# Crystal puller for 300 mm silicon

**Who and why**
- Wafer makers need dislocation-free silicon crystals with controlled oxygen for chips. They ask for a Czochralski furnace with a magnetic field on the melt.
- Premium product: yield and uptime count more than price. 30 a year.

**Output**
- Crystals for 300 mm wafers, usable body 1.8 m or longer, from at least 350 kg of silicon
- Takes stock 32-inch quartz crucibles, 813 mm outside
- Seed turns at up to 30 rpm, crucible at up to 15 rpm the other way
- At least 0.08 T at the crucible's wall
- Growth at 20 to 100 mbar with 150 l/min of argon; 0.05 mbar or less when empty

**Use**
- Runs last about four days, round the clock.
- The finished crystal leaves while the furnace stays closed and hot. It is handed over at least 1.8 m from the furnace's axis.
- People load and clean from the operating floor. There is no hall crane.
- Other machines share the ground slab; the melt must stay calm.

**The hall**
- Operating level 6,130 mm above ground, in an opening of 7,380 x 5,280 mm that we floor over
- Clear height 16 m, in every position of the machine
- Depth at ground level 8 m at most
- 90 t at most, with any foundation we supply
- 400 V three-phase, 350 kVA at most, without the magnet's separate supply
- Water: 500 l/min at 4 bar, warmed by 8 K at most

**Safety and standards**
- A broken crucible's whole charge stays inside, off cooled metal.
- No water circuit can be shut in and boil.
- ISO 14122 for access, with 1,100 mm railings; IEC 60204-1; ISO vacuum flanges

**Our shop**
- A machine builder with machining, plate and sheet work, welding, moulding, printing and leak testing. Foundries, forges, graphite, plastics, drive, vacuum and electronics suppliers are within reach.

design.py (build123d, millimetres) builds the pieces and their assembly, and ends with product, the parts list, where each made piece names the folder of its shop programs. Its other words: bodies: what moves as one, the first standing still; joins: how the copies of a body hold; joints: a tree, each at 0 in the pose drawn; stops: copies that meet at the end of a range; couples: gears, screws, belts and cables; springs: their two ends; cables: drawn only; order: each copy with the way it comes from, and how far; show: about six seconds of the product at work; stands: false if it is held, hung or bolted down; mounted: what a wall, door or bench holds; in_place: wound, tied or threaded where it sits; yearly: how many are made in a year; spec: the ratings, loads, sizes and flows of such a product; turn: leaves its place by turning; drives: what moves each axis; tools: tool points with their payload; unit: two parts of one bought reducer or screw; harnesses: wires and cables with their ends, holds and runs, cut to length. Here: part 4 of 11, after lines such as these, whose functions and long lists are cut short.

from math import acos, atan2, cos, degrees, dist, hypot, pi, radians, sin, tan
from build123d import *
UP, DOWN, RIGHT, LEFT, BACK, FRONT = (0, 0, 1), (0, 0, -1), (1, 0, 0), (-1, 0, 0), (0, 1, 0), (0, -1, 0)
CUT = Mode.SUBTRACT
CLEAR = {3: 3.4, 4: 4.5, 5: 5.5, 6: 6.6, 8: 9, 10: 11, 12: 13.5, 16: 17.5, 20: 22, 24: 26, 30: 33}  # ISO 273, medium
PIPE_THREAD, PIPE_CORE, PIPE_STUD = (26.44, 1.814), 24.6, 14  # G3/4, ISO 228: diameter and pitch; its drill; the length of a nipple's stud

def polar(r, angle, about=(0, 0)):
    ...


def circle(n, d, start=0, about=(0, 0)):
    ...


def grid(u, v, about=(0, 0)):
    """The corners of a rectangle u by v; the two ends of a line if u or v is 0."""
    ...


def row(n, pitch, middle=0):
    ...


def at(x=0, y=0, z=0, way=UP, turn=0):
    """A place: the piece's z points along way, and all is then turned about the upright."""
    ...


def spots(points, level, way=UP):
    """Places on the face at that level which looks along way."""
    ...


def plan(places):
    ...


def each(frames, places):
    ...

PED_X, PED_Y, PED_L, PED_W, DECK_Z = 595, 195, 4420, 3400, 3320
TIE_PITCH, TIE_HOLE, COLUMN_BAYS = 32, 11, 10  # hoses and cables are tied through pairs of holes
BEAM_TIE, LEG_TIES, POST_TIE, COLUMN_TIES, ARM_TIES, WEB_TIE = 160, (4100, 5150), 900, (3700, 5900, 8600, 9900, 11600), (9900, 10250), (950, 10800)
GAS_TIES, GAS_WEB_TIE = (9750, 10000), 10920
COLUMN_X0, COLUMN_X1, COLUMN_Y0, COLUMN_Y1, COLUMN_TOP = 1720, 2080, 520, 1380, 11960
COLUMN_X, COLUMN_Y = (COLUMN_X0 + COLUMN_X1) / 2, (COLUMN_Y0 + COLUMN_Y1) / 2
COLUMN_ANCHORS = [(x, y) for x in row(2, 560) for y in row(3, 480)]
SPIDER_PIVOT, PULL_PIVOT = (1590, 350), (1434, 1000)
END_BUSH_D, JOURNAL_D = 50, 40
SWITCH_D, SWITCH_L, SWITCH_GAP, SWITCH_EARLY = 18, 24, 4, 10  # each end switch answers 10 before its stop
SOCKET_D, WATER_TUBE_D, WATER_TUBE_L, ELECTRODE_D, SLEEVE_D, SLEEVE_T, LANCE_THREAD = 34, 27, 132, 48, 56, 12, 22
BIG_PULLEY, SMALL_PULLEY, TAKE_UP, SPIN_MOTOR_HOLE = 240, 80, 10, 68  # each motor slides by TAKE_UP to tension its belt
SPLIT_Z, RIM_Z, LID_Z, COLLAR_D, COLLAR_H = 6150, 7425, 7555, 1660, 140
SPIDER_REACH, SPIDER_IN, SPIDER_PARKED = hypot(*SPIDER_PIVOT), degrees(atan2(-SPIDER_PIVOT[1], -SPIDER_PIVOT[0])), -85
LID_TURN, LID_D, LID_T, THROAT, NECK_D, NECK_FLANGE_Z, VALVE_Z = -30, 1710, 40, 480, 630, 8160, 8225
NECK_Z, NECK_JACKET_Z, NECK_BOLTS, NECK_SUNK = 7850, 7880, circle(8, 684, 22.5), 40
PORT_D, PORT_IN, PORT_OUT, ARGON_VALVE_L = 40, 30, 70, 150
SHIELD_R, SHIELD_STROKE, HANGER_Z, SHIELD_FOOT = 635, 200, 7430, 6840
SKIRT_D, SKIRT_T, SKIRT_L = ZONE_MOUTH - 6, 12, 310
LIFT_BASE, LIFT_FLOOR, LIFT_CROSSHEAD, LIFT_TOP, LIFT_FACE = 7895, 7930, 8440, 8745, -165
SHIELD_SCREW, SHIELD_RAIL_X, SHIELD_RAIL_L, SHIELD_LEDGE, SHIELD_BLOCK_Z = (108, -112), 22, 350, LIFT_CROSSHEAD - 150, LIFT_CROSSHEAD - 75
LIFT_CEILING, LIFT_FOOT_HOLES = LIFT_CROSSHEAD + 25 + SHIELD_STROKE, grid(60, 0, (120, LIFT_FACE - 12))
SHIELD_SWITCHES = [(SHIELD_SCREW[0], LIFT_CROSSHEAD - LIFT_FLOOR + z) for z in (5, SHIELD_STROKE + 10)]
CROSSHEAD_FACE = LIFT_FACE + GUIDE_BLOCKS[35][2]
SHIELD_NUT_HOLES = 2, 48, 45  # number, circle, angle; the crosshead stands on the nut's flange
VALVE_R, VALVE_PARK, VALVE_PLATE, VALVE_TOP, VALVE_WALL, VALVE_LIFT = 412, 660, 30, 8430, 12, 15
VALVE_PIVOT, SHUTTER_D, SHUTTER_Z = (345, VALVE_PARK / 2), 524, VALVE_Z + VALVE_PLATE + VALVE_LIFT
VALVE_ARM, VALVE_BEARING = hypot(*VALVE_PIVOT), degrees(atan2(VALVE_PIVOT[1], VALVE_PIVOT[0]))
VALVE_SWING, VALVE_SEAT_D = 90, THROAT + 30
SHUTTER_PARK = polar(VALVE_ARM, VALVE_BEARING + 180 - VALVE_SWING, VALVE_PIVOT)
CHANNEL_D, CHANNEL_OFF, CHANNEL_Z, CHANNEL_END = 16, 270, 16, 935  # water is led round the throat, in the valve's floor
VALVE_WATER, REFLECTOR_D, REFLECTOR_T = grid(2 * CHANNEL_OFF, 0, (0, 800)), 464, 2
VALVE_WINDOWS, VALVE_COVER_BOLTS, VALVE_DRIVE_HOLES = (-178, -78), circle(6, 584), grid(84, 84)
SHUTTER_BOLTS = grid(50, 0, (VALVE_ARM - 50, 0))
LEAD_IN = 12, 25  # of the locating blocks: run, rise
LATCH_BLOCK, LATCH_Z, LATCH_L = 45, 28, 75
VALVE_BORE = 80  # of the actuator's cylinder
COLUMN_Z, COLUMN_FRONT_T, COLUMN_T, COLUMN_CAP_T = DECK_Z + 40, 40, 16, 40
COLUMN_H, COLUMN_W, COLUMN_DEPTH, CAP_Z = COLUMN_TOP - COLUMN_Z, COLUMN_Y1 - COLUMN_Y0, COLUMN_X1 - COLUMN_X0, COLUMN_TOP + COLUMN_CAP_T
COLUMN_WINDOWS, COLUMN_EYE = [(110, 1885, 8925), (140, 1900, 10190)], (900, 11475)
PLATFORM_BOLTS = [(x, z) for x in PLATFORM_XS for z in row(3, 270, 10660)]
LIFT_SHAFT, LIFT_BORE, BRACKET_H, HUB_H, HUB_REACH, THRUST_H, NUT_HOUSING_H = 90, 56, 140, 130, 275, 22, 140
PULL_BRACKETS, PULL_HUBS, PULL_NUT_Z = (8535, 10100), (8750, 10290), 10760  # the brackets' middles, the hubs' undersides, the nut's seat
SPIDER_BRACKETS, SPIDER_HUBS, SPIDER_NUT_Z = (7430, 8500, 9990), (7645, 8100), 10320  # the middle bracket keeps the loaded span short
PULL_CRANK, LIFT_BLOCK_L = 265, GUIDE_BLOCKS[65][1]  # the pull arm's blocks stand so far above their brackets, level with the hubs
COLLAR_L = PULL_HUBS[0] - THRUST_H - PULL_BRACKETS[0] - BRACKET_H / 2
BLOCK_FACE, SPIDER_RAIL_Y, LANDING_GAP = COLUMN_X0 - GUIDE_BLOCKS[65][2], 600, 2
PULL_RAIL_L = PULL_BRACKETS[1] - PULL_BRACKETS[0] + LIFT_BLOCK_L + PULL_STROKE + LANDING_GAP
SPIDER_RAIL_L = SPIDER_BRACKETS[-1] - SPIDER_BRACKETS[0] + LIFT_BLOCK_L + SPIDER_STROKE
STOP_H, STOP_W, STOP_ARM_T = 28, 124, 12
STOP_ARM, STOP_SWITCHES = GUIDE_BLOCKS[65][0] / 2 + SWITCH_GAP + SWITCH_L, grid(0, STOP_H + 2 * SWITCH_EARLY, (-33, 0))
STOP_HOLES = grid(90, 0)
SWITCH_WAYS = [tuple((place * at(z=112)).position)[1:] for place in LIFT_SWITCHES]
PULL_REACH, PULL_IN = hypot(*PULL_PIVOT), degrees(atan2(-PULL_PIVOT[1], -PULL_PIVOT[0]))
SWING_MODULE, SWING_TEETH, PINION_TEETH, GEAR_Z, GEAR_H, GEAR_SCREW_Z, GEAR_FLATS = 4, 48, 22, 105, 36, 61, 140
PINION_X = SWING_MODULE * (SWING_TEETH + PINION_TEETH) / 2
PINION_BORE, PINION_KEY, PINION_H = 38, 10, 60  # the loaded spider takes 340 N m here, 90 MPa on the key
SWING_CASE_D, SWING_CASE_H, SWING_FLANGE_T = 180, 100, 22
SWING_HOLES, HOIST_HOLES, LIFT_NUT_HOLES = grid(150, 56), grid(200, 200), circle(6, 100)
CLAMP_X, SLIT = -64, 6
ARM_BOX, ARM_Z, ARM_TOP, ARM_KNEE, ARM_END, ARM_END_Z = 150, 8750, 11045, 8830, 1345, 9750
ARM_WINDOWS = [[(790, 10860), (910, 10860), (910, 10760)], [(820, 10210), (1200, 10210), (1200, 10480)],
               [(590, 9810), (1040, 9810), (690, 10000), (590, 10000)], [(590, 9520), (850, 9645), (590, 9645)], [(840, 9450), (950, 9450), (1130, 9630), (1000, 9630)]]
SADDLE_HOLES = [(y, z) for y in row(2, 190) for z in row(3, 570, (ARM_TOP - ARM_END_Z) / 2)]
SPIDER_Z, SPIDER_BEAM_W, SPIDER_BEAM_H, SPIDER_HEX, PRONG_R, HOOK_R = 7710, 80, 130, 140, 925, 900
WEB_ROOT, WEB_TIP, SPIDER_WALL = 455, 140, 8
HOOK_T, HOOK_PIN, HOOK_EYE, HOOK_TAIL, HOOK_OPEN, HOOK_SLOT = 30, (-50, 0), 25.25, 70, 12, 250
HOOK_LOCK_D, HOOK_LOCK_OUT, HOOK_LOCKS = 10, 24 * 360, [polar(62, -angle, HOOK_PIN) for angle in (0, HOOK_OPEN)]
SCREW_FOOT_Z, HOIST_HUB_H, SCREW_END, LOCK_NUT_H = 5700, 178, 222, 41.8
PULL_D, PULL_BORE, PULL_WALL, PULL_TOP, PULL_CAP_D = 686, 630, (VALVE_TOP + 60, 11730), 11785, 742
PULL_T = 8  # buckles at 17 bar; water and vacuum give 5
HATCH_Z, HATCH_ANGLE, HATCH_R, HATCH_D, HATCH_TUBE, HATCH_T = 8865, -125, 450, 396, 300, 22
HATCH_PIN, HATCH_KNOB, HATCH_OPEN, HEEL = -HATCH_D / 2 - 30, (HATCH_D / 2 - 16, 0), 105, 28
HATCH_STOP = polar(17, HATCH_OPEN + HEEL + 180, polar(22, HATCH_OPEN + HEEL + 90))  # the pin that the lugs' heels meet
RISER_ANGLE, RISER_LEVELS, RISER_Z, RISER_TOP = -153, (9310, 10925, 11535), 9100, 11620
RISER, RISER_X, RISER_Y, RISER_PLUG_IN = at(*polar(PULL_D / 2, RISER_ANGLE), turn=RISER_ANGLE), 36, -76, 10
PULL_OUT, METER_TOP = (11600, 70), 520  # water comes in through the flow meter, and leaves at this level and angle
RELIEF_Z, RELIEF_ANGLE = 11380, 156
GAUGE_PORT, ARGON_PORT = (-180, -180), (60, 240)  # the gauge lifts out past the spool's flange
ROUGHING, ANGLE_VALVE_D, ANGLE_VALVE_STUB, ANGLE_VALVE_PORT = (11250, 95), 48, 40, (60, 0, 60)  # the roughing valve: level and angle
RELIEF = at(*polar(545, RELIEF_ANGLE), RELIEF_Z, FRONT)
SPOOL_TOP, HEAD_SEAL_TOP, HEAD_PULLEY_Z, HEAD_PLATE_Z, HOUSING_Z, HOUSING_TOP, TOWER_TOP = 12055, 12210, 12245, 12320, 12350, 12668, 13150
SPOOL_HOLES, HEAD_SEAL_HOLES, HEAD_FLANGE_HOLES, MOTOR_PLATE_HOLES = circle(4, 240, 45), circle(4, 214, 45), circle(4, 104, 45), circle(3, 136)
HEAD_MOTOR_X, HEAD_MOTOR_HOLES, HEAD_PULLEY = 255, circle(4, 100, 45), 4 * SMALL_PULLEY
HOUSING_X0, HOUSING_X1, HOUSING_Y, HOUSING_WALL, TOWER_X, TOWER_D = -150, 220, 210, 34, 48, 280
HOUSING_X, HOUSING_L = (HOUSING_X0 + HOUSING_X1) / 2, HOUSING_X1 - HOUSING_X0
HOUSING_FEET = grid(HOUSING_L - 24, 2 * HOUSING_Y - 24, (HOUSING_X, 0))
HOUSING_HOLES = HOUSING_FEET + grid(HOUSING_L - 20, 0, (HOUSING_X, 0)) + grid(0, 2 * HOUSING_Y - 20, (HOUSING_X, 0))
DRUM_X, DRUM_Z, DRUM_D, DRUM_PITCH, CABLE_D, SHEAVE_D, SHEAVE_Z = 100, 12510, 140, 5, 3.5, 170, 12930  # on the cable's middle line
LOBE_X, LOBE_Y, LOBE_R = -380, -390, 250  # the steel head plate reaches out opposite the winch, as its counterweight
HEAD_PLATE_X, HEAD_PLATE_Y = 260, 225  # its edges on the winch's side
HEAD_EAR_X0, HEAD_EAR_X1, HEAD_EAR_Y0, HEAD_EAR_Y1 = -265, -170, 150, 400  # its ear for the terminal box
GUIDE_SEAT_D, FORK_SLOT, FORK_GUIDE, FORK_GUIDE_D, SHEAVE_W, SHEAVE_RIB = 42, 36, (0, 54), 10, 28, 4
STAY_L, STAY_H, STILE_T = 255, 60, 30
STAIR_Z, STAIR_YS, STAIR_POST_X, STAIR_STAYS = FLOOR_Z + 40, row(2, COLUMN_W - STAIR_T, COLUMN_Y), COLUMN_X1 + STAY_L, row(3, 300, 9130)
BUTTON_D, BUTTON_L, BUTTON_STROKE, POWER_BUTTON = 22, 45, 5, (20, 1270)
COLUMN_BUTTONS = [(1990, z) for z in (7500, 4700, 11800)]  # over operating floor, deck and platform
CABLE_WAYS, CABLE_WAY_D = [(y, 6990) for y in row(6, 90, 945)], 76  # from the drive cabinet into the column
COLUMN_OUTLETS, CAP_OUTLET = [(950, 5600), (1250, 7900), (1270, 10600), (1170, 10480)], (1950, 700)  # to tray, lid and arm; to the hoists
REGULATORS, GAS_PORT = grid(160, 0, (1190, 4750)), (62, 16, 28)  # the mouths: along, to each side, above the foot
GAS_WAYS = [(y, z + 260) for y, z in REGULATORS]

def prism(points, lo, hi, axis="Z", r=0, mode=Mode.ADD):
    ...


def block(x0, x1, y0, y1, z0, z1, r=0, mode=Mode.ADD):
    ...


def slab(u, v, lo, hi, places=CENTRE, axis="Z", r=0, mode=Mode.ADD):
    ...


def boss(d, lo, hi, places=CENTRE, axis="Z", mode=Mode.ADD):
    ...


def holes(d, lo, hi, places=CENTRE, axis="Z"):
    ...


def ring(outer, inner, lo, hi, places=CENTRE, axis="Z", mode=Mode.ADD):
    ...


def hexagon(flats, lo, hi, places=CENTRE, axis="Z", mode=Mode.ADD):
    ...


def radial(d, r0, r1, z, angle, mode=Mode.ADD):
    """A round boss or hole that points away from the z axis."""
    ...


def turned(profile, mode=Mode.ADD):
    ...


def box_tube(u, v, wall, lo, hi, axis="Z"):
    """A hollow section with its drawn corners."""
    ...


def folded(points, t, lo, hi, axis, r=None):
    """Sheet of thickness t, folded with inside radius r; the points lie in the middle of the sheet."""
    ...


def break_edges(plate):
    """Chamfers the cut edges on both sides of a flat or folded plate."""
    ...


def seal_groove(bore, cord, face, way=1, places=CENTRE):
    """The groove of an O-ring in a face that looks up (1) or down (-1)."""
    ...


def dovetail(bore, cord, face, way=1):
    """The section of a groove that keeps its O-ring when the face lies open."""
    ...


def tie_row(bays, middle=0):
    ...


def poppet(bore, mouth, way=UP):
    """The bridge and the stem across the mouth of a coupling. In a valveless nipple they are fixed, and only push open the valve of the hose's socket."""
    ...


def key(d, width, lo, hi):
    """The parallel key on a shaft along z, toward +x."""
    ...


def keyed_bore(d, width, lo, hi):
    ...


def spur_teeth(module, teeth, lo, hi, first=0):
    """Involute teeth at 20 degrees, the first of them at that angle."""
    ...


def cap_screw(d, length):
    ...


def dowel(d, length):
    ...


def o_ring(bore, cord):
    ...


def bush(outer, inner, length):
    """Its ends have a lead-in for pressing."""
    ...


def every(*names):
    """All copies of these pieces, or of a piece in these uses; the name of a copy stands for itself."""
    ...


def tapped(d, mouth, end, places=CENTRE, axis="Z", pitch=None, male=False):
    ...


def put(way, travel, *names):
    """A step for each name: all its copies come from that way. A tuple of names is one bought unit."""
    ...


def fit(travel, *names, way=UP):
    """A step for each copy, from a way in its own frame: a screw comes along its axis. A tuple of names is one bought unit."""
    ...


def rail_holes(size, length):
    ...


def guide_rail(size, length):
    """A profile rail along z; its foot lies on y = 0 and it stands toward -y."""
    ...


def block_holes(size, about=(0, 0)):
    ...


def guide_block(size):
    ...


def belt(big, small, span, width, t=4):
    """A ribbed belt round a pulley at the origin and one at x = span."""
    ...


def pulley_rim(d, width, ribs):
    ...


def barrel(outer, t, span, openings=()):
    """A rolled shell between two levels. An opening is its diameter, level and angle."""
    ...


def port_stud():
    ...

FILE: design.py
# ---- Heat shield and its lifts


def make_shield_lift_upright():
    """Carries the rail; its ledge ends the stroke below."""
    top, ledge = LIFT_TOP - LIFT_FLOOR, SHIELD_LEDGE - LIFT_FLOOR
    with BuildPart() as p:
        prism([(-10, LIFT_FACE - 25), (175, LIFT_FACE - 25), (175, CROSSHEAD_FACE + 16), (160, CROSSHEAD_FACE + 16), (160, LIFT_FACE), (-10, LIFT_FACE)], 0, top)
        block(-10, 55, LIFT_FACE, CROSSHEAD_FACE + 16, ledge - 20, ledge)
        holes(10, 0, 26, LIFT_FOOT_HOLES)
        holes(SWITCH_D, LIFT_FACE - 25, LIFT_FACE, SHIELD_SWITCHES, "Y")
        holes(8, LIFT_FACE - 20, LIFT_FACE, [(SHIELD_RAIL_X, ledge + z) for _, z in rail_holes(35, SHIELD_RAIL_L)], "Y")
        holes(CLEAR[8], LIFT_FACE - 25, LIFT_FACE, grid(110, 0, (75, LIFT_CEILING - LIFT_FLOOR + 10)), "Y")
    return p.part


def make_shield_lift_top_plate():
    with BuildPart() as p:
        prism([(-10, LIFT_FACE), (155, LIFT_FACE), (155, -70, 20), (40, 60, 40), (-85, 60, 40), (-85, -60, 20)], 0, 20)
        holes(70, 0, 20)
        holes(20, 0, 20, [SHIELD_SCREW])
        holes(8, LIFT_FACE, LIFT_FACE + 22, grid(110, 0, (75, 10)), "Y")
    return p.part


def make_shield_screw_bush():
    return bush(20.03, 15.05, 20)


def make_cap_screw_m8x40():
    return cap_screw(8, 40)


def make_shield_rail():
    return guide_rail(35, SHIELD_RAIL_L)


def make_shield_rail_block():
    return guide_block(35)


def make_shield_crosshead():
    with BuildPart() as p:
        prism([(-80, 80, 78), (-80, -60, 30), (-16, CROSSHEAD_FACE), (70, CROSSHEAD_FACE, 12), (70, LIFT_FACE + 3, 10), (150, LIFT_FACE + 3, 10), (150, -60, 20), (80, 80, 78)], 0, 25)
        holes(40, 0, 25)
        holes(36.1, 0, 25, [SHIELD_SCREW])
        holes(6, 0, 25, circle(*SHIELD_NUT_HOLES, SHIELD_SCREW))
    return p.part


def make_crosshead_leg():
    """Welded under the crosshead, and screwed to the rail's block."""
    foot = SHIELD_LEDGE - LIFT_CROSSHEAD
    with BuildPart() as p:
        slab(70, 16, foot, 0, [(SHIELD_RAIL_X, CROSSHEAD_FACE + 8)])
        holes(CLEAR[8], CROSSHEAD_FACE, CROSSHEAD_FACE + 16, block_holes(35, (SHIELD_RAIL_X, SHIELD_BLOCK_Z - LIFT_CROSSHEAD)), "Y")
    return p.part


def make_shield_motor_case():
    with BuildPart() as p:
        slab(80, 80, 0, 10, r=6)
        slab(60, 60, 10, 150, r=14)
        boss(62, 150, 260)
        holes(CLEAR[6], 0, 10, grid(66, 66))
        holes(20.1, 220, 260)
        holes(38, 219.95, 235.05)
    return p.part


def make_shield_ball_screw():
    with BuildPart() as p:
        boss(20, 220, LIFT_CEILING - LIFT_FLOOR - 2)
        boss(36, 220, 235)
        boss(15, 220, LIFT_CEILING - LIFT_FLOOR + 20)
    return p.part


def make_shield_ball_nut():
    with BuildPart() as p:
        boss(60, -10, 0)
        boss(36, -25, 24)
        holes(20.1, -25, 24)
        holes(CLEAR[6], -10, 0, circle(*SHIELD_NUT_HOLES))
    return p.part


def make_shield_bellows():
    with BuildPart() as p:
        ring(150, 110, 0, LIFT_CROSSHEAD - LIFT_FLOOR)
    return p.part


def make_shield_rod():
    with BuildPart() as p:
        boss(40, 0, LIFT_CROSSHEAD - HANGER_Z + 20)
        holes(12, 0, 28)
    return p.part


def make_shield_hanger():
    with BuildPart() as p:
        boss(1100, 0, 20)
        slab(2 * SHIELD_R + 70, 120, 0, 20, r=30)
        holes(SKIRT_D + 2, 0, 20)
        holes(CLEAR[12], 0, 20, grid(2 * SHIELD_R, 0))
    return p.part


def make_shield_skirt():
    """Carries the shield, and runs in the hot zone's top ring over the whole stroke: the argon has to go down the cone and over the melt."""
    r, bore = SKIRT_D / 2, SKIRT_D / 2 - SKIRT_T
    with BuildPart() as p:
        turned([(bore, -SKIRT_L), (r - 8, -SKIRT_L), (r, 20 - SKIRT_L), (r, 20), (r + 23, 20), (r + 23, 35), (bore, 35), (bore, 20), (381, 20), (381, 0), (bore, 0)])
    return p.part


def make_heat_shield():
    seat = HANGER_Z + 20 - SHIELD_FOOT
    with BuildPart() as p:
        turned([(185, 0), (345, 0, 60), (380, seat), (440, seat), (440, seat + 18), (369, seat + 18), (333, 14, 48), (200, 14), (200, 40), (185, 40)])
    return p.part


def make_shield_insulation():
    with BuildPart() as p:
        turned([(202, 0), (331, 0, 50), (360, 520), (348, 520), (202, 26)])
    return p.part


def make_shield_cone():
    top = HANGER_Z - SHIELD_FOOT - 2
    with BuildPart() as p:
        turned([(185, 0), (198, 0), (368, top), (355, top)])
    return p.part


# ---- Isolation valve


def valve_outline(r, lo, hi, mode=Mode.ADD):
    with BuildSketch(Plane.XY.offset(lo)) as sketch:
        with Locations((0, VALVE_PARK / 2)):
            SlotCenterToCenter(VALVE_PARK, 2 * r, rotation=90)
    extrude(sketch.sketch, hi - lo, mode=mode)


def make_valve_floor():
    """The lid's water goes on through three drilled channels, which cool the shutter's seat and the box."""
    with BuildPart() as p:
        valve_outline(VALVE_R, 0, VALVE_PLATE)
        holes(THROAT, 0, VALVE_PLATE)
        holes(12, 0, 21, NECK_BOLTS)
        holes(CHANNEL_D, -CHANNEL_OFF - 10, VALVE_PARK + VALVE_R, grid(2 * CHANNEL_OFF, 0, (0, CHANNEL_Z)), "Y")
        holes(CHANNEL_D, -CHANNEL_OFF - 10, VALVE_R, [(-CHANNEL_OFF, CHANNEL_Z - 1)], "X")
        holes(PIPE_THREAD[0], 0, 20, VALVE_WATER)
    return p.part

def make_valve_wall():
    height = VALVE_TOP - VALVE_Z - 2 * VALVE_PLATE
    with BuildPart() as p:
        valve_outline(VALVE_R, 0, height)
        valve_outline(VALVE_R - VALVE_WALL, 0, height, CUT)
        for angle in VALVE_WINDOWS:
            radial(100, 300, 450, height / 2, angle - LID_TURN, CUT)
    return p.part


def make_valve_roof():
    with BuildPart() as p:
        valve_outline(VALVE_R, -VALVE_PLATE, 0)
        holes(VALVE_SEAT_D, -VALVE_PLATE, 0)
        holes(SHUTTER_D + 8, -VALVE_PLATE, 0, [SHUTTER_PARK])
        turned(dovetail(545, 7, 0), CUT)
        holes(10, -21, 0, plan(each([at(*SHUTTER_PARK)], spots(VALVE_COVER_BOLTS, 0))))
        holes(END_BUSH_D, -VALVE_PLATE, 0, [VALVE_PIVOT])
        seal_groove(58, 4, 0, places=[VALVE_PIVOT])
        holes(8, -20, 0, grid(84, 84, VALVE_PIVOT))
    return p.part


def make_locating_block():
    """Leads the pull chamber to its spigot's taper. Its screw, turned home, enters the chamber's flange: the arm then lifts valve and lid for charging."""
    with BuildPart() as p:
        prism([(0, 0), (LATCH_BLOCK, 0), (LATCH_BLOCK, 70), (LEAD_IN[0], 70), (0, 70 - LEAD_IN[1])], -50, 50, "Y")
        holes(16, 0, LATCH_BLOCK, [(0, LATCH_Z)], "X")
    return p.part


def make_service_cover():
    with BuildPart() as p:
        boss(610, 0, 20)
        seal_groove(545, 7, 0, -1)
        holes(CLEAR[10], 0, 20, VALVE_COVER_BOLTS)
    return p.part


def make_valve_actuator_case():
    with BuildPart() as p:
        slab(108, 108, 0, 14, r=10)
        boss(90, 14, 220)
        holes(CLEAR[8], 0, 14, VALVE_DRIVE_HOLES)
        holes(40.1, 0, 200)
        holes(VALVE_BORE + 0.1, 120 - VALVE_LIFT, 170)
        block(-28, 110, -28, 28, 220, 340, 10)
        block(100, 300, -70, 70, 60, 325, 12)
        block(100, 290, -70, -20, 20, 60)
        boss(30, -70, 20, [(x, -45) for x in row(4, 48, 195)])
    return p.part


def make_valve_piston():
    with BuildPart() as p:
        ring(VALVE_BORE, 40.1, 120, 170)
        holes(54, 134.95, 155.05)
    return p.part


def make_valve_shaft():
    roof = VALVE_TOP - SHUTTER_Z - 45
    with BuildPart() as p:
        boss(32, 2, 36)
        key(32, 10, 5, 33)
        ring(END_BUSH_D, JOURNAL_D - 0.4, 5, 33, mode=CUT)  # the key passes the bush
        boss(JOURNAL_D, 36, roof + 195)
        boss(52, roof + 135, roof + 155)
        holes(8, 2, 28)
    return p.part


def make_shutter_arm():
    with BuildPart() as p:
        block(-38, VALVE_ARM, -38, 38, 0, 36, 36)
        keyed_bore(32, 10, 0, 36)
        holes(CLEAR[12], 0, 36, SHUTTER_BOLTS)
        holes(20, 20, 36, SHUTTER_BOLTS)
    return p.part


def make_shutter():
    with BuildPart() as p:
        turned([(0, 0), (20, 0), (20, REFLECTOR_T), (26, REFLECTOR_T), (26, 8), (REFLECTOR_D / 2 + 4, 8), (REFLECTOR_D / 2 + 4, 0),
                (SHUTTER_D / 2, 0), (SHUTTER_D / 2, 24), (100, 34), (100, 45), (0, 45)])
        turned(dovetail(495, 7, 0, -1), CUT)
        holes(12, 19, 45, grid(50, 0, (-50, 0)))
    return p.part


def make_shutter_reflector():
    """Keeps the melt's glow off the shutter, whose rim lies on the cooled floor."""
    with BuildPart() as p:
        ring(REFLECTOR_D, 40.4, 0, REFLECTOR_T)
    return p.part


def make_shutter_o_ring():
    return o_ring(495, 7)


# ---- Column


def make_column_foot():
    with BuildPart() as p:
        slab(680, 1100, 0, COLUMN_Z - DECK_Z, r=20)
        holes(CLEAR[24], 0, COLUMN_Z - DECK_Z, COLUMN_ANCHORS)
        holes(120, 0, COLUMN_Z - DECK_Z)
    return p.part


def make_column_front():
    under = lambda *names: [(place.position.Y - COLUMN_Y, place.position.Z - COLUMN_Z) for name in names for place in PLACES[name]]
    with BuildPart() as p:
        block(0, COLUMN_FRONT_T, -COLUMN_W / 2, COLUMN_W / 2, 0, COLUMN_H)
        holes(16, 0, COLUMN_FRONT_T, under("Lift rail screw", "Lift stop screw", "Column tie bolt"), "X")
        holes(56, 0, COLUMN_FRONT_T, [(y - COLUMN_Y, z - COLUMN_Z) for y, z in SWITCH_WAYS], "X")
        holes(110, 0, COLUMN_FRONT_T, [(COLUMN_EYE[0] - COLUMN_Y, COLUMN_EYE[1] - COLUMN_Z)], "X")
        holes(110, 0, COLUMN_FRONT_T, [(y - COLUMN_Y, z - COLUMN_Z) for y, z in COLUMN_OUTLETS], "X")
        break_edges(p.part)
    return p.part


def make_column_side():
    """The three stays and the post that take the stair's head are cut with it."""
    with BuildPart() as p:
        block(COLUMN_FRONT_T, COLUMN_DEPTH, 0, COLUMN_T, 0, COLUMN_H)
        slab(STAY_L, STAY_H, 0, COLUMN_T, [(COLUMN_DEPTH + STAY_L / 2, z - COLUMN_Z) for z in STAIR_STAYS], "Y")
        slab(40, 740, 0, COLUMN_T, [(STAIR_POST_X - COLUMN_X0, STAIR_STAYS[1] + 20 - COLUMN_Z)], "Y")
        holes(16, 0, COLUMN_T, [(x - COLUMN_X0, z - COLUMN_Z) for x, z in PLATFORM_BOLTS], "Y")
        for d, wall in ((BUTTON_D, 0), (40, 5)):
            holes(d, wall, COLUMN_T, [(x - COLUMN_X0, z - COLUMN_Z) for x, z in COLUMN_BUTTONS], "Y")
        for size, x, z in COLUMN_WINDOWS:
            slab(size, size, 0, COLUMN_T, [(x - COLUMN_X0, z - COLUMN_Z)], "Y", 12, CUT)
        _, x, z = COLUMN_WINDOWS[0]
        holes(TIE_HOLE, 0, COLUMN_T, [(u, z - 250 - COLUMN_Z) for u in tie_row(1, x - COLUMN_X0)], "Y")
        break_edges(p.part)
    return p.part


def make_column_back():
    with BuildPart() as p:
        block(-COLUMN_T, 0, COLUMN_T - COLUMN_W / 2, COLUMN_W / 2 - COLUMN_T, 0, COLUMN_H)
        holes(150, -COLUMN_T, 0, [(0, 1400), (0, 3200)], "X")
        holes(CABLE_WAY_D, -COLUMN_T, 0, [(y - COLUMN_Y, z - COLUMN_Z) for y, z in CABLE_WAYS + GAS_WAYS], "X")
        holes(16, -COLUMN_T, 0, [(y - COLUMN_Y, z - COLUMN_Z) for y, z in REGULATORS], "X")
        holes(TIE_HOLE, -COLUMN_T, 0, [(y, z - COLUMN_Z) for y in tie_row(COLUMN_BAYS) for z in COLUMN_TIES], "X")
        break_edges(p.part)
    return p.part


def make_column_diaphragm():
    with BuildPart() as p:
        block(COLUMN_FRONT_T, COLUMN_DEPTH - COLUMN_T, COLUMN_T - COLUMN_W / 2, COLUMN_W / 2 - COLUMN_T, 0, 20)
        slab(160, 500, 0, 20, [(COLUMN_DEPTH / 2 + 55, 0)], r=60, mode=CUT)
    return p.part


def make_column_cap():
    pivots = [(x - COLUMN_X0, y - COLUMN_Y) for x, y in (PULL_PIVOT, SPIDER_PIVOT)]
    with BuildPart() as p:
        prism([(-420, 200), (-420, -100), (-265, -740), (10, -740), (370, -440), (370, 440), (0, 440)], 0, COLUMN_CAP_T, r=20)
        holes(70, 0, COLUMN_CAP_T, pivots)
        holes(80, 0, COLUMN_CAP_T, [(CAP_OUTLET[0] - COLUMN_X0, CAP_OUTLET[1] - COLUMN_Y)])
        holes(16, 0, COLUMN_CAP_T, [hole for pivot in pivots for hole in grid(200, 200, pivot)])
        break_edges(p.part)
    return p.part


def make_column_gusset():
    with BuildPart() as p:
        prism([(0, 0), (260, 0), (260, -30), (30, -280), (0, -280)], -10, 10, "Y")
    return p.part


def make_lift_stop():
    """Its arm holds an end switch, whose free face the side of the rail's block passes at 4, from 10 before the stop.

    The lower stops are screwed on, as the blocks come off there; the upper are plug-welded.
    """
    x, z, inner, top = STOP_W / 2, STOP_H / 2, STOP_ARM - STOP_ARM_T, STOP_SWITCHES[1][1] + 18
    half = [(STOP_ARM, top, 0), (inner, top, 0), (inner, 6, 7), (x, 6, 7), (x, z, 0), (-x, z, 0)]
    with BuildPart() as p:
        prism([*half, *((u, -v, r) for u, v, r in half[::-1])], -50, 0, "Y")
        holes(CLEAR[16], -50, 0, STOP_HOLES, "Y")
        holes(SWITCH_D, inner, STOP_ARM, STOP_SWITCHES, "X")
    return p.part


def make_hose_bracket():
    with BuildPart() as p:
        folded([(-100, 0), (-100, -70), (100, -70), (100, 0)], 6, 0, 110, "Z", 12)
        slab(8, 24, -80, -60, [(x, 55) for x in row(5, TIE_PITCH)], "Y", 3, CUT)  # for the ties
    return p.part


def make_screw_foot_bracket():
    x, y = COLUMN_X0 - SPIDER_PIVOT[0], COLUMN_Y0 - SPIDER_PIVOT[1]
    with BuildPart() as p:
        prism([(-55, -55, 50), (55, -55, 50), (x, y), (x, y + 200), (-55, 70, 50)], 0, 30)
        holes(END_BUSH_D, 0, 30)
    return p.part


# ---- Lifts of the pull chamber and of the spider


def make_pull_lift_rail():
    return guide_rail(65, PULL_RAIL_L)


def make_spider_lift_rail():
    return guide_rail(65, SPIDER_RAIL_L)


def make_lift_rail_block():
    return guide_block(65)


def bracket_blank(face, aside, rise):
    """A boss round the shaft, and a flange that lies on the rail's block at x = face, y = aside, z = rise."""
    h = BRACKET_H / 2
    with BuildPart() as p:
        boss(150, -h, h)
        block(CLAMP_X - 24, 0, -45, 45, -h, h, 8)
        block(face - 25, face, aside - 90, aside + 90, -h, rise + h)
        prism([(-50, -48), (face - 10, -48), (face - 10, aside + 48), (-50, aside + 48)], -h, h, r=8)
        if rise:
            prism([(85, 0), (face, 0), (face, rise + h), (face - 60, rise + h), (85, rise - h)], -48, 48, "Y")
            prism([(0, -74), (45, -90), (face, -90), (face, 90), (45, 90), (0, 74)], -h, h)
        holes(LIFT_SHAFT, -h, h)
    return p.part


def lift_bracket(face, aside, rise=0, fixture=()):
    """Is slit, and clamps the shaft."""
    h = BRACKET_H / 2
    with BuildPart() as p:
        add(bracket_blank(face, aside, rise))
        if fixture:
            holes(CLEAR[10], -h, h, fixture)  # they hold it for boring
        block(CLAMP_X - 24, 0, -SLIT / 2, SLIT / 2, -h, h, mode=CUT)
        holes(18, -50, 0, [(CLAMP_X, 0)], "Y")
        holes(16, 0, 55, [(CLAMP_X, 0)], "Y")
        holes(26, -80, -32, [(CLAMP_X, 0)], "Y")
        holes(CLEAR[16], face - 25, face, block_holes(65, (aside, rise)), "X")
        holes(26, min(face - 90, 85), face - 25, block_holes(65, (aside, rise)), "X")
    return p.part


def make_pull_lift_bracket():
    """Cranked, so that the hub's thrust goes through the middle of the block and does not tip it."""
    return lift_bracket(BLOCK_FACE - PULL_PIVOT[0], 0, PULL_CRANK)


def make_spider_lift_bracket():
    return lift_bracket(BLOCK_FACE - SPIDER_PIVOT[0], SPIDER_RAIL_Y - SPIDER_PIVOT[1], fixture=grid(0, 160, (-15, 180)))


def shaft_length(brackets, nut_z):
    return nut_z - NUT_HOUSING_H + 45 - brackets[0] + BRACKET_H / 2


def lift_shaft(brackets, hubs, nut_z):
    """Its head carries the lower bracket and all above; M90x2 at the top. Two screws hold the swing gear on it."""
    foot = brackets[0] - BRACKET_H / 2
    with BuildPart() as p:
        ring(LIFT_SHAFT, LIFT_BORE, 0, shaft_length(brackets, nut_z))
        ring(104, LIFT_BORE, -20, 0)
        holes(12, -LIFT_SHAFT, LIFT_SHAFT, [(0, hubs[1] + HUB_H + GEAR_Z + GEAR_SCREW_Z - foot)], "Y")
    return p.part


def shaft_thread(length):
    return tapped(LIFT_SHAFT, length, length - 45, pitch=2, male=True)


def make_pull_lift_shaft():
    return lift_shaft(PULL_BRACKETS, PULL_HUBS, PULL_NUT_Z)


def make_spider_lift_shaft():
    return lift_shaft(SPIDER_BRACKETS, SPIDER_HUBS, SPIDER_NUT_Z)


def make_thrust_collar():
    with BuildPart() as p:
        turned([(45.1, 0), (54, 0), (54, COLLAR_L - 60), (72, COLLAR_L - 45), (72, COLLAR_L), (45.1, COLLAR_L)])
    return p.part


def make_thrust_bearing():
    with BuildPart() as p:
        ring(120, LIFT_SHAFT + 0.05, 0, THRUST_H)
    return p.part


def make_lift_nut_housing():
    with BuildPart() as p:
        ring(135, 75.1, -NUT_HOUSING_H, 0)
        holes(LIFT_SHAFT - 2, -NUT_HOUSING_H, 50 - NUT_HOUSING_H)
        holes(LIFT_SHAFT, -NUT_HOUSING_H, 45 - NUT_HOUSING_H)
        holes(12, -32, 0, LIFT_NUT_HOLES)
    return p.part


def make_lift_ball_nut():
    with BuildPart() as p:
        boss(124, 0, 18)
        boss(75, -90, 0)
        holes(50.1, -90, 18)
        holes(CLEAR[12], 0, 18, LIFT_NUT_HOLES)
    return p.part


def make_pull_ball_screw():
    with BuildPart() as p:
        boss(50, PULL_NUT_Z - 130 - CAP_Z, 0)
        boss(40, 0, HOIST_HUB_H - 2)
        boss(36, 0, SCREW_END)
    return p.part


def make_spider_ball_screw():
    with BuildPart() as p:
        boss(50, SCREW_FOOT_Z + 35 - CAP_Z, 0)
        boss(JOURNAL_D, SCREW_FOOT_Z - CAP_Z, 0)
        boss(40, 0, HOIST_HUB_H - 2)
        boss(36, 0, SCREW_END)
    return p.part


def make_hoist_gearbox():
    with BuildPart() as p:
        slab(240, 240, 0, 22, r=16)
        boss(220, 22, 175)
        block(-90, 230, -20, 110, 40, 165, 12)
        boss(170, 230, 420, [(50, 105)], "X")
        slab(160, 160, 420, 640, [(50, 100)], "X", 30)
        boss(120, 640, 690, [(50, 100)], "X")
        holes(70.1, 0, 175)
        holes(152, 69.95, 120.05)
        holes(CLEAR[16], 0, 22, HOIST_HOLES)
        holes(30, 22, 175, HOIST_HOLES)
    return p.part


def make_hoist_hollow_shaft():
    with BuildPart() as p:
        boss(70, 0, HOIST_HUB_H)
        boss(150, 70, 120)
        holes(40, 0, HOIST_HUB_H)
    return p.part


def make_lock_nut_m36():
    with BuildPart() as p:
        hexagon(55, 0, 31)
        turned([(0, 31), (25.8, 31), (25.8, LOCK_NUT_H, 4), (0, LOCK_NUT_H)])
        holes(36, 0, LOCK_NUT_H)
    return p.part


def make_arm_hub():
    with BuildPart() as p:
        boss(150, 0, HUB_H)
        block(0, HUB_REACH, -48, 48, 0, HUB_H)
        holes(105, 0, HUB_H)
        holes(16, HUB_H - 36, HUB_H, [(PINION_X + x, y) for x, y in SWING_HOLES])
    return p.part


def make_arm_bush():
    return bush(105.08, LIFT_SHAFT + 0.3, HUB_H)


def make_swing_gear():
    """Screwed to the shaft; the arm's pinion walks round it."""
    top, screw = GEAR_H + 50, [(0, GEAR_SCREW_Z)]
    with BuildPart() as p:
        spur_teeth(SWING_MODULE, SWING_TEETH, 0, GEAR_H)
        boss(150, GEAR_H, top)
        holes(LIFT_SHAFT, 0, top)
        holes(12.2, -80, 80, screw, "Y")
        for angle in (90, 270):
            radial(20, GEAR_FLATS / 2, 80, GEAR_SCREW_Z, angle, CUT)
    return p.part


def make_swing_motor_case():
    """A hypoid stage of 9:1 drives a two-disc cycloidal set of 105:1, whose main bearings carry the pinion. The mesh is set before it is screwed down."""
    with BuildPart() as p:
        boss(SWING_CASE_D, 0, SWING_CASE_H)
        slab(40, 40, -SWING_CASE_D / 2, 0, [(0, 55)], "Y", 6)
        boss(96, 70, 235, [(0, 55)], "Y")
        holes(CLEAR[16], 0, SWING_FLANGE_T, SWING_HOLES)
        holes(28, SWING_FLANGE_T, SWING_CASE_H, SWING_HOLES)
        holes(45.1, 30, SWING_CASE_H)
        holes(112, 39.95, 70.05)
    return p.part


def make_swing_motor_shaft():
    top = GEAR_Z + PINION_H - 2
    with BuildPart() as p:
        boss(45, 32, GEAR_Z)
        boss(110, 40, 70)
        boss(PINION_BORE, GEAR_Z, top)
        key(PINION_BORE, PINION_KEY, GEAR_Z + 1, top - 1)
        holes(8, top - 24, top)
    return p.part


def make_swing_pinion():
    with BuildPart() as p:
        spur_teeth(SWING_MODULE, PINION_TEETH, 0, GEAR_H, 180 / PINION_TEETH)
        boss(70, GEAR_H, PINION_H)
        keyed_bore(PINION_BORE, PINION_KEY, 0, PINION_H)
    return p.part


def make_pull_arm_upright():
    with BuildPart() as p:
        box_tube(ARM_BOX, ARM_BOX, 10, 0, ARM_TOP + 20 - ARM_Z)
        holes(TIE_HOLE, -ARM_BOX, 0, [(x, z - ARM_Z) for x in tie_row(3) for z in ARM_TIES], "Y")
        holes(TIE_HOLE, -ARM_BOX, 0, [(y, z - ARM_Z) for y in tie_row(1, -TIE_PITCH) for z in GAS_TIES], "X")
    return p.part


def make_pull_arm_web():
    """A lattice of chords and diagonals, cut from one plate whose top edge is folded over."""
    root = HUB_REACH + ARM_BOX
    with BuildPart() as p:
        folded([(0, ARM_KNEE - ARM_TOP), (0, 0), (145, 0)], 20, root, ARM_END, "X", 50)
        prism([(root, ARM_KNEE - ARM_TOP), (ARM_END, ARM_END_Z - ARM_TOP), (ARM_END, ARM_KNEE - ARM_TOP)], -13, 13, "Y", mode=CUT)
        holes(TIE_HOLE, -10, 10, [(WEB_TIE[0], z - ARM_TOP) for z in tie_row(3, WEB_TIE[1]) + tie_row(1, GAS_WEB_TIE)], "Y")
        for window in ARM_WINDOWS:
            prism([(x, z - ARM_TOP) for x, z in window], -13, 13, "Y", 12, CUT)
    return p.part


def make_pull_arm_end_plate():
    with BuildPart() as p:
        block(0, 25, -130, 130, 0, ARM_TOP + 20 - ARM_END_Z)
        holes(CLEAR[16], 0, 25, SADDLE_HOLES, "X")
    return p.part


def make_spider_sleeve():
    with BuildPart() as p:
        ring(127, 111, 0, SPIDER_HUBS[1] - SPIDER_HUBS[0] - HUB_H)
    return p.part


def make_spider_beam():
    return spider_arm(SPIDER_REACH - HUB_REACH)


def make_spider_prong():
    return spider_arm(PRONG_R)


def spider_arm(end):
    """A hook hangs through the slot in its floor, and rests against the slot's inner end."""
    floor = -SPIDER_BEAM_H / 2, SPIDER_WALL - SPIDER_BEAM_H / 2
    with BuildPart() as p:
        box_tube(SPIDER_BEAM_W, SPIDER_BEAM_H, SPIDER_WALL, SPIDER_HEX / 2, end, "X")
        holes(25, -SPIDER_BEAM_W, SPIDER_BEAM_W, [(HOOK_R + HOOK_PIN[0], HOOK_PIN[1])], "Y")
        holes(HOOK_LOCK_D, -SPIDER_BEAM_W, 0, [(HOOK_R + HOOK_LOCKS[0][0], 0)], "Y")
        slab(HOOK_SLOT, HOOK_T + 2, *floor, [(HOOK_R + HOOK_SLOT / 2, 0)], r=6, mode=CUT)
        slab(14, HOOK_T + 16, *floor, [(HOOK_R + 7, 0)], r=6, mode=CUT)  # clears the hook's corners
    return p.part


def make_spider_centre():
    with BuildPart() as p:
        hexagon(SPIDER_HEX, -SPIDER_BEAM_H / 2, SPIDER_BEAM_H / 2 + WEB_TIP)
        holes(20, -SPIDER_BEAM_H / 2, -20)
    return p.part


def make_spider_web():
    tip, gap = SPIDER_REACH - SPIDER_HEX / 2, SPIDER_HUBS[1] - SPIDER_HUBS[0] - HUB_H
    with BuildPart() as p:
        prism([(63.5, 0), (tip, 0), (tip, WEB_TIP), (HUB_REACH, WEB_ROOT), (HUB_REACH, gap), (63.5, gap)], -15, 15, "Y")
        holes(20, -15, 15, [(HUB_REACH, gap)], "Y")  # clears the hub's corner
        holes(185, -15, 15, [(840, 135)], "Y")
        holes(135, -15, 15, [(1310, 88)], "Y")
    return p.part


def make_spider_hook():
    """As the spider comes down, its ramp rides out over a lug of the chamber, and its toe falls in under it. A screw locks it shut, or holds it open."""
    toe, tail = RIM_Z - SPIDER_Z - 2 * SWITCH_EARLY, HOOK_PIN[0] - HOOK_TAIL
    heel = (SPIDER_WALL - SPIDER_BEAM_H / 2 + HOOK_TAIL * sin(radians(HOOK_OPEN))) / cos(radians(HOOK_OPEN))  # meets the arm's floor when open
    with BuildPart() as p:
        prism([(tail, heel), (tail, 45, 20), (-10, 45, 40), (115, 18, 8), (115, -120, 8), (55, -130, 20), (55, toe - 80, 15), (0, toe - 80, 8),
               (-55, toe - 10, 4), (-55, toe, 4), (0, toe, 8), (0, heel, 8)], -HOOK_T / 2, HOOK_T / 2, "Y")
        holes(HOOK_EYE, -HOOK_T, HOOK_T, [HOOK_PIN], "Y")
        holes(HOOK_LOCK_D + 0.5, -HOOK_T, HOOK_T, HOOK_LOCKS, "Y")
    return p.part


def make_spider_eye_rod():
    """Takes the slings for crucible and hot zone."""
    with BuildPart() as p:
        boss(20, -200, 35)
        boss(40, -70, 0)
        boss(40, -250, -190)
        holes(16, -20, 20, [(0, -225)], "Y")
    return p.part


def swing_drive(k, *between):
    """The steps that fit an arm's motor and gears, and close its shaft."""
    return put(UP, 3000, (f"Swing motor case-{k}", f"Swing motor shaft-{k}"), tuple(every("Swing motor screw")[4 * k - 4:4 * k]), f"Swing pinion-{k}",
               f"Pinion washer-{k}", f"Pinion screw-{k}", f"Swing gear-{k}", *between, f"Lift nut housing-{k}") + fit(60, *every("Gear screw")[2 * k - 2:2 * k])


# ---- Pull chamber


def pull_shell(outer, t, water=()):
    with BuildPart() as p:
        ring(outer, outer - 2 * t, 0, PULL_WALL[1] - PULL_WALL[0])
        for d, z, angle in [(HATCH_TUBE, HATCH_Z, HATCH_ANGLE), (60, RELIEF_Z - 35, RELIEF_ANGLE), (ANGLE_VALVE_D, *ROUGHING), *water]:
            radial(d, 200, 400, z - PULL_WALL[0], angle, CUT)
    return p.part


def make_pull_chamber_foot_flange():
    """Its spigot centres the chamber, and so the seed, in the valve's roof."""
    r, top = VALVE_SEAT_D / 2 - 0.3, PULL_WALL[0] - VALVE_TOP
    with BuildPart() as p:
        turned([(THROAT / 2, -26), (r - 9, -26), (r, -6), (r, 0), (350, 0), (350, top), (THROAT / 2, top)])
        for place in PLACES["Locating block"]:
            radial(20, 310, 360, LATCH_Z, degrees(atan2(place.position.Y, place.position.X)), CUT)
    return p.part


def make_pull_chamber_wall():
    return pull_shell(PULL_BORE + 2 * PULL_T, PULL_T)


def make_pull_chamber_jacket():
    return pull_shell(PULL_D, 4, [*((70, z, RISER_ANGLE) for z in RISER_LEVELS), (20, 8730, 145), (20, 9220, 145), (SOCKET_D, *PULL_OUT)])


def make_pull_chamber_cap():
    under = PULL_WALL[1] - PULL_TOP
    with BuildPart() as p:
        ring(PULL_CAP_D, 80, under, 0)
        seal_groove(175, 5, 0)
        holes(12, -30, 0, SPOOL_HOLES)
        holes(PORT_D, under, 0, [GAUGE_PORT])
        holes(28, under, 0, [ARGON_PORT])
    return p.part


def make_pull_chamber_saddle():
    height = ARM_TOP + 20 - ARM_END_Z
    with BuildPart() as p:
        block(0, 58, -130, 130, 0, height)
        holes(PULL_D, 0, height, [(PULL_REACH - ARM_END - 25, 0)])
        holes(16, 0, 34, SADDLE_HOLES, "X")
    return p.part


def make_hatch_flange():
    with BuildPart() as p:
        ring(HATCH_TUBE, HATCH_TUBE - 12, 270 - HATCH_R, 0)
        ring(HATCH_D, HATCH_TUBE - 12, -HATCH_T, 0)
        turned(dovetail(315, 5, 0), CUT)
        holes(12, -HATCH_T, 0, [HATCH_KNOB])
    return p.part


def make_hatch_o_ring():
    return o_ring(315, 5)


def make_hatch():
    """The door for changing the seed."""
    with BuildPart() as p:
        turned([(0, 0), (HATCH_D / 2, 0), (HATCH_D / 2, HATCH_T, 4), (58, HATCH_T), (55, HATCH_T + 14), (36, HATCH_T + 14), (36, HATCH_T + 6), (0, HATCH_T + 6)])
        holes(CLEAR[12], 0, HATCH_T, [HATCH_KNOB])
    return p.part


def make_hinge_lug():
    x, z = polar(12, 180 + HEEL)
    with BuildPart() as p:
        boss(24, -10, 10, axis="Y")
        prism([(x, z), (12, 0), (12, HATCH_T, 4), (70, HATCH_T), (70, 40, 8), (x - (40 - z) * tan(radians(HEEL)), 40, 6)], -10, 10, "Y")
        holes(10.05, -10, 10, [(0, 0), (HATCH_STOP[0], -HATCH_STOP[1])], "Y")
    return p.part


def make_pin_10x110():
    return dowel(10, 110)


def make_hatch_knob():
    with BuildPart() as p:
        boss(12, -40, 0)
        boss(24, 0, 16)
        boss(52, 16, 34)
        holes(16, 16, 34, circle(6, 58))
    return p.part


def make_riser_boss():
    with BuildPart() as p:
        boss(70, -6, 62)
        prism([(-12, -66), (12, -66), (12, -38, 12), (26, -23), (-26, -23), (-12, -38, 12)], RISER_X - 12, RISER_X + 12)
        holes(40, -6, 50)
        holes(38, -12, 12, [(RISER_Y, RISER_X)], "X")
        holes(15, RISER_Y, 0, [(0, RISER_X)], "Y")
    return p.part


def make_water_riser():
    """Leads cool water from the jacket's foot to its upper half. Welded plugs shut its ends."""
    with BuildPart() as p:
        ring(38, CHANNEL_D, 0, RISER_TOP - RISER_Z)
        holes(15, 0, 30, [(0, z - RISER_Z) for z in RISER_LEVELS], "Y")
    return p.part


def make_relief_valve_body():
    inlet = RELIEF.inverse() * at(*polar(PULL_BORE / 2 + 85, RELIEF_ANGLE), RELIEF_Z - 35, RIGHT, RELIEF_ANGLE)
    with BuildPart() as p:
        boss(236, -60, 116)
        boss(250, -45, -30)
        boss(30, -175, -100, [(0, 20)], "X")
        boss(70, -160, -148, [(0, 20)], "X")
        with Locations(inlet):
            Cylinder(30, 180)
            Cylinder(27, 200, mode=CUT)
        holes(190, -45, 100)
        holes(205, 108, 116)
        boss(50, 108, 140)
    return p.part


def make_water_flow_meter():
    ends = [(0, -30), (0, 460)]
    with BuildPart() as p:
        turned([(0, 0), (14, 0), (14, 110), (34, 120), (34, 420), (24, 430), (0, 430)])
        slab(50, 60, -66, 29, ends, "X")
        boss(20, -72, -66, ends, "X")
        boss(24, 490, METER_TOP)
        holes(14, -72, 0, ends[:1], "X")
        holes(17, -40, METER_TOP)
        poppet(17, (0, 0, METER_TOP))
    return p.part


def make_controller_pad():
    with BuildPart() as p:
        block(0, 50, -20, 20, -60, 60)
        holes(6, 32, 50, grid(0, 80), "X")
    return p.part


def make_argon_flow_controller():
    with BuildPart() as p:
        block(0, 62, -28, 28, -115, 115, 4)
        boss(24, -190, -115, [(34, 0)])
        holes(CLEAR[6], 0, 62, grid(0, 80), "X")
        holes(12, 12, 62, grid(0, 80), "X")
    return p.part


def make_gauge_port():
    with BuildPart() as p:
        kf25(PULL_WALL[1] - PULL_TOP - 35)
    return p.part


def kf25(end):
    """A KF25 flange (ISO 2861) with its face at z = 0 and its tube toward z = end."""
    s = end / abs(end)
    turned([(12, end), (14, end), (14, s * 4.6), (20, s * 3), (20, 0), (13.1, 0), (13.1, s * 2.5), (12, s * 2.5)])


def make_vacuum_gauge():
    with BuildPart() as p:
        port_stud()
        boss(28, 14, 40)
        boss(110, 40, 195)
        holes(20, -20, 45)
    return p.part


# ---- Pull head: rotation


def make_head_spool():
    top = SPOOL_TOP - PULL_TOP
    with BuildPart() as p:
        turned([(40, 0), (140, 0), (140, 20), (62, 20, 6), (62, top - 22, 6), (185, top - 22), (185, top), (40, top)])
        seal_groove(175, 5, top)
        holes(CLEAR[12], 0, 20, SPOOL_HOLES)
        holes(10, top - 22, top, HEAD_SEAL_HOLES)
        holes(20, top - 22, top, [(-160, 0)])
    return p.part


def make_spool_post():
    with BuildPart() as p:
        boss(30, 0, SPOOL_TOP - PULL_TOP - 42)
    return p.part


def make_head_seal_housing():
    top = HEAD_SEAL_TOP - SPOOL_TOP
    with BuildPart() as p:
        boss(238, 0, 16)
        boss(160, 16, top)
        holes(80.1, 0, top)
        holes(112, 49.95, 100.05)
        holes(CLEAR[10], 0, 16, HEAD_SEAL_HOLES)
        holes(8, top - 20, top, MOTOR_PLATE_HOLES)
    return p.part


def make_head_seal_shaft():
    top = HEAD_PULLEY_Z - SPOOL_TOP
    with BuildPart() as p:
        boss(80, 5, top)
        boss(110, 50, 100)
        boss(120, top - 20, top)
        holes(40, 0, top)
        holes(10, top - 20, top, HEAD_FLANGE_HOLES)
    return p.part


def make_head_motor_plate():
    """Its fork goes round the feedthrough's shaft; the cables are tied to its tab."""
    with BuildPart() as p:
        block(-85, HEAD_MOTOR_X + 70, -85, 85, 0, 12, 30)
        block(-140, 42, -42, 42, 0, 12, 41, CUT)
        block(76, 162, -85, -45, 0, 12, mode=CUT)
        folded([(-40, 6), (-79, 6), (-79, -105)], 12, 88, 150, "X", 21)
        holes(CLEAR[8], 0, 12, MOTOR_PLATE_HOLES)
        holes(54, 0, 12, [(HEAD_MOTOR_X, 0)])
        slab(CLEAR[8] + TAKE_UP, CLEAR[8], 0, 12, circle(4, 100, 45, (HEAD_MOTOR_X, 0)), r=4.4, mode=CUT)
    return p.part

def make_head_motor_case():
    with BuildPart() as p:
        boss(118, -120, 0)
        slab(130, 130, -345, -120, r=16)
        holes(42.1, -60, 0)
        holes(52, -50.05, -29.95)
        holes(8, -20, 0, HEAD_MOTOR_HOLES)
    return p.part


def make_head_motor_shaft():
    with BuildPart() as p:
        boss(42, -58, 31)
        boss(50, -50, -30)
        boss(32, 31, 76)
        key(32, 10, 36, 70)
        holes(8, 54, 76)
    return p.part


def make_head_pulley():
    """Its hub carries the head plate, and its spigot seals on the winch housing."""
    top = HOUSING_Z - HEAD_PULLEY_Z
    with BuildPart() as p:
        pulley_rim(HEAD_PULLEY, 26, 10)
        boss(250, 30, HEAD_PLATE_Z - HEAD_PULLEY_Z)
        boss(76, 30, top)
        holes(120.1, -4, 0)
        holes(40, 0, top)
        holes(CLEAR[10], 0, top, HEAD_FLANGE_HOLES)
        seal_groove(58, 4, 0, -1)
        seal_groove(58, 4, top)
    return p.part


def make_head_belt():
    return belt(HEAD_PULLEY, SMALL_PULLEY, HEAD_MOTOR_X, 24)


def make_head_plate():
    top = HOUSING_Z - HEAD_PLATE_Z
    with BuildPart() as p:
        prism([(LOBE_X, LOBE_Y, LOBE_R), (HEAD_PLATE_X, LOBE_Y), (HEAD_PLATE_X, HEAD_PLATE_Y), (HEAD_EAR_X1, HEAD_PLATE_Y),
               (HEAD_EAR_X1, HEAD_EAR_Y1), (HEAD_EAR_X0, HEAD_EAR_Y1), (LOBE_X, HEAD_EAR_Y0)], 0, top, r=20)
        holes(76.1, 0, top)
        holes(CLEAR[10], 0, top, HEAD_FLANGE_HOLES)
        holes(18, top - 12, top, HEAD_FLANGE_HOLES)
        holes(CLEAR[8], 0, top, plan(PLACES["Head plate screw"]))
    return p.part


def make_head_hub_screw():
    return cap_screw(10, 110)


# ---- Pull head: winch


def make_winch_housing():
    """Under vacuum. The cable leaves through a guide bush, the drum's shaft through a seal toward +y."""
    top, middle, shaft, inner = HOUSING_TOP - HOUSING_Z, [(HOUSING_X, 0)], (DRUM_X, DRUM_Z - HOUSING_Z), HOUSING_Y - HOUSING_WALL
    with BuildPart() as p:
        slab(HOUSING_L, 2 * HOUSING_Y, 0, top, middle, r=8)
        slab(HOUSING_L - 2 * HOUSING_WALL, 2 * inner, 25, top, middle, r=25, mode=CUT)
        housing_seal(top - 3.9, top, 3.25, CUT)
        holes(GUIDE_SEAT_D, 0, 25)
        holes(8, top - 22, top, HOUSING_HOLES)
        holes(8, 0, 22, HOUSING_FEET)
        holes(47, -inner - 12, HOUSING_Y, [shaft], "Y")
        holes(36, -inner - 15, 0, [shaft], "Y")
        holes(8, -inner - 20, -inner, grid(0, 100, shaft), "Y")
        holes(10, HOUSING_Y - 24, HOUSING_Y, grid(130, 130, shaft), "Y")
    return p.part


def housing_seal(lo, hi, half, mode=Mode.ADD):
    with BuildSketch(Plane.XY.offset(lo)) as sketch:
        with Locations((HOUSING_X, 0)):
            for grow, how in ((half, Mode.ADD), (-half, CUT)):
                RectangleRounded(HOUSING_L - 50 + 2 * grow, 2 * HOUSING_Y - 50 + 2 * grow, 34 + grow, mode=how)
    extrude(sketch.sketch, hi - lo, mode=mode)


def make_winch_lid_seal():
    with BuildPart() as p:
        housing_seal(-3.9, 0, 2.6)
    return p.part


def make_winch_lid():
    with BuildPart() as p:
        slab(HOUSING_L, 2 * HOUSING_Y, 0, 22, [(HOUSING_X, 0)], r=8)
        holes(TOWER_D - 12, 0, 22, [(TOWER_X, 0)])
        holes(CLEAR[8], 0, 22, HOUSING_HOLES)
    return p.part


def make_tower_tube():
    return barrel(TOWER_D, 6, (HOUSING_TOP + 22, TOWER_TOP - 30))


def make_tower_cap():
    with BuildPart() as p:
        boss(TOWER_D, -30, 0)
        holes(16, -30, 0, [(SHEAVE_D / 2 - TOWER_X, 0)])
        seal_groove(58, 4, -30, -1, [(SHEAVE_D / 2 - TOWER_X, 0)])
        holes(FORK_GUIDE_D, -30, -9, [(SHEAVE_D / 2 - TOWER_X, FORK_GUIDE[1])])
        holes(20, -22, 0, [(-TOWER_X, 0)])
    return p.part


def make_load_cell():
    """Its wires leave the vacuum through its upper stud."""
    with BuildPart() as p:
        boss(54, -50, 0)
        boss(78, -12, 0)
        boss(16, -68, 40)
    return p.part
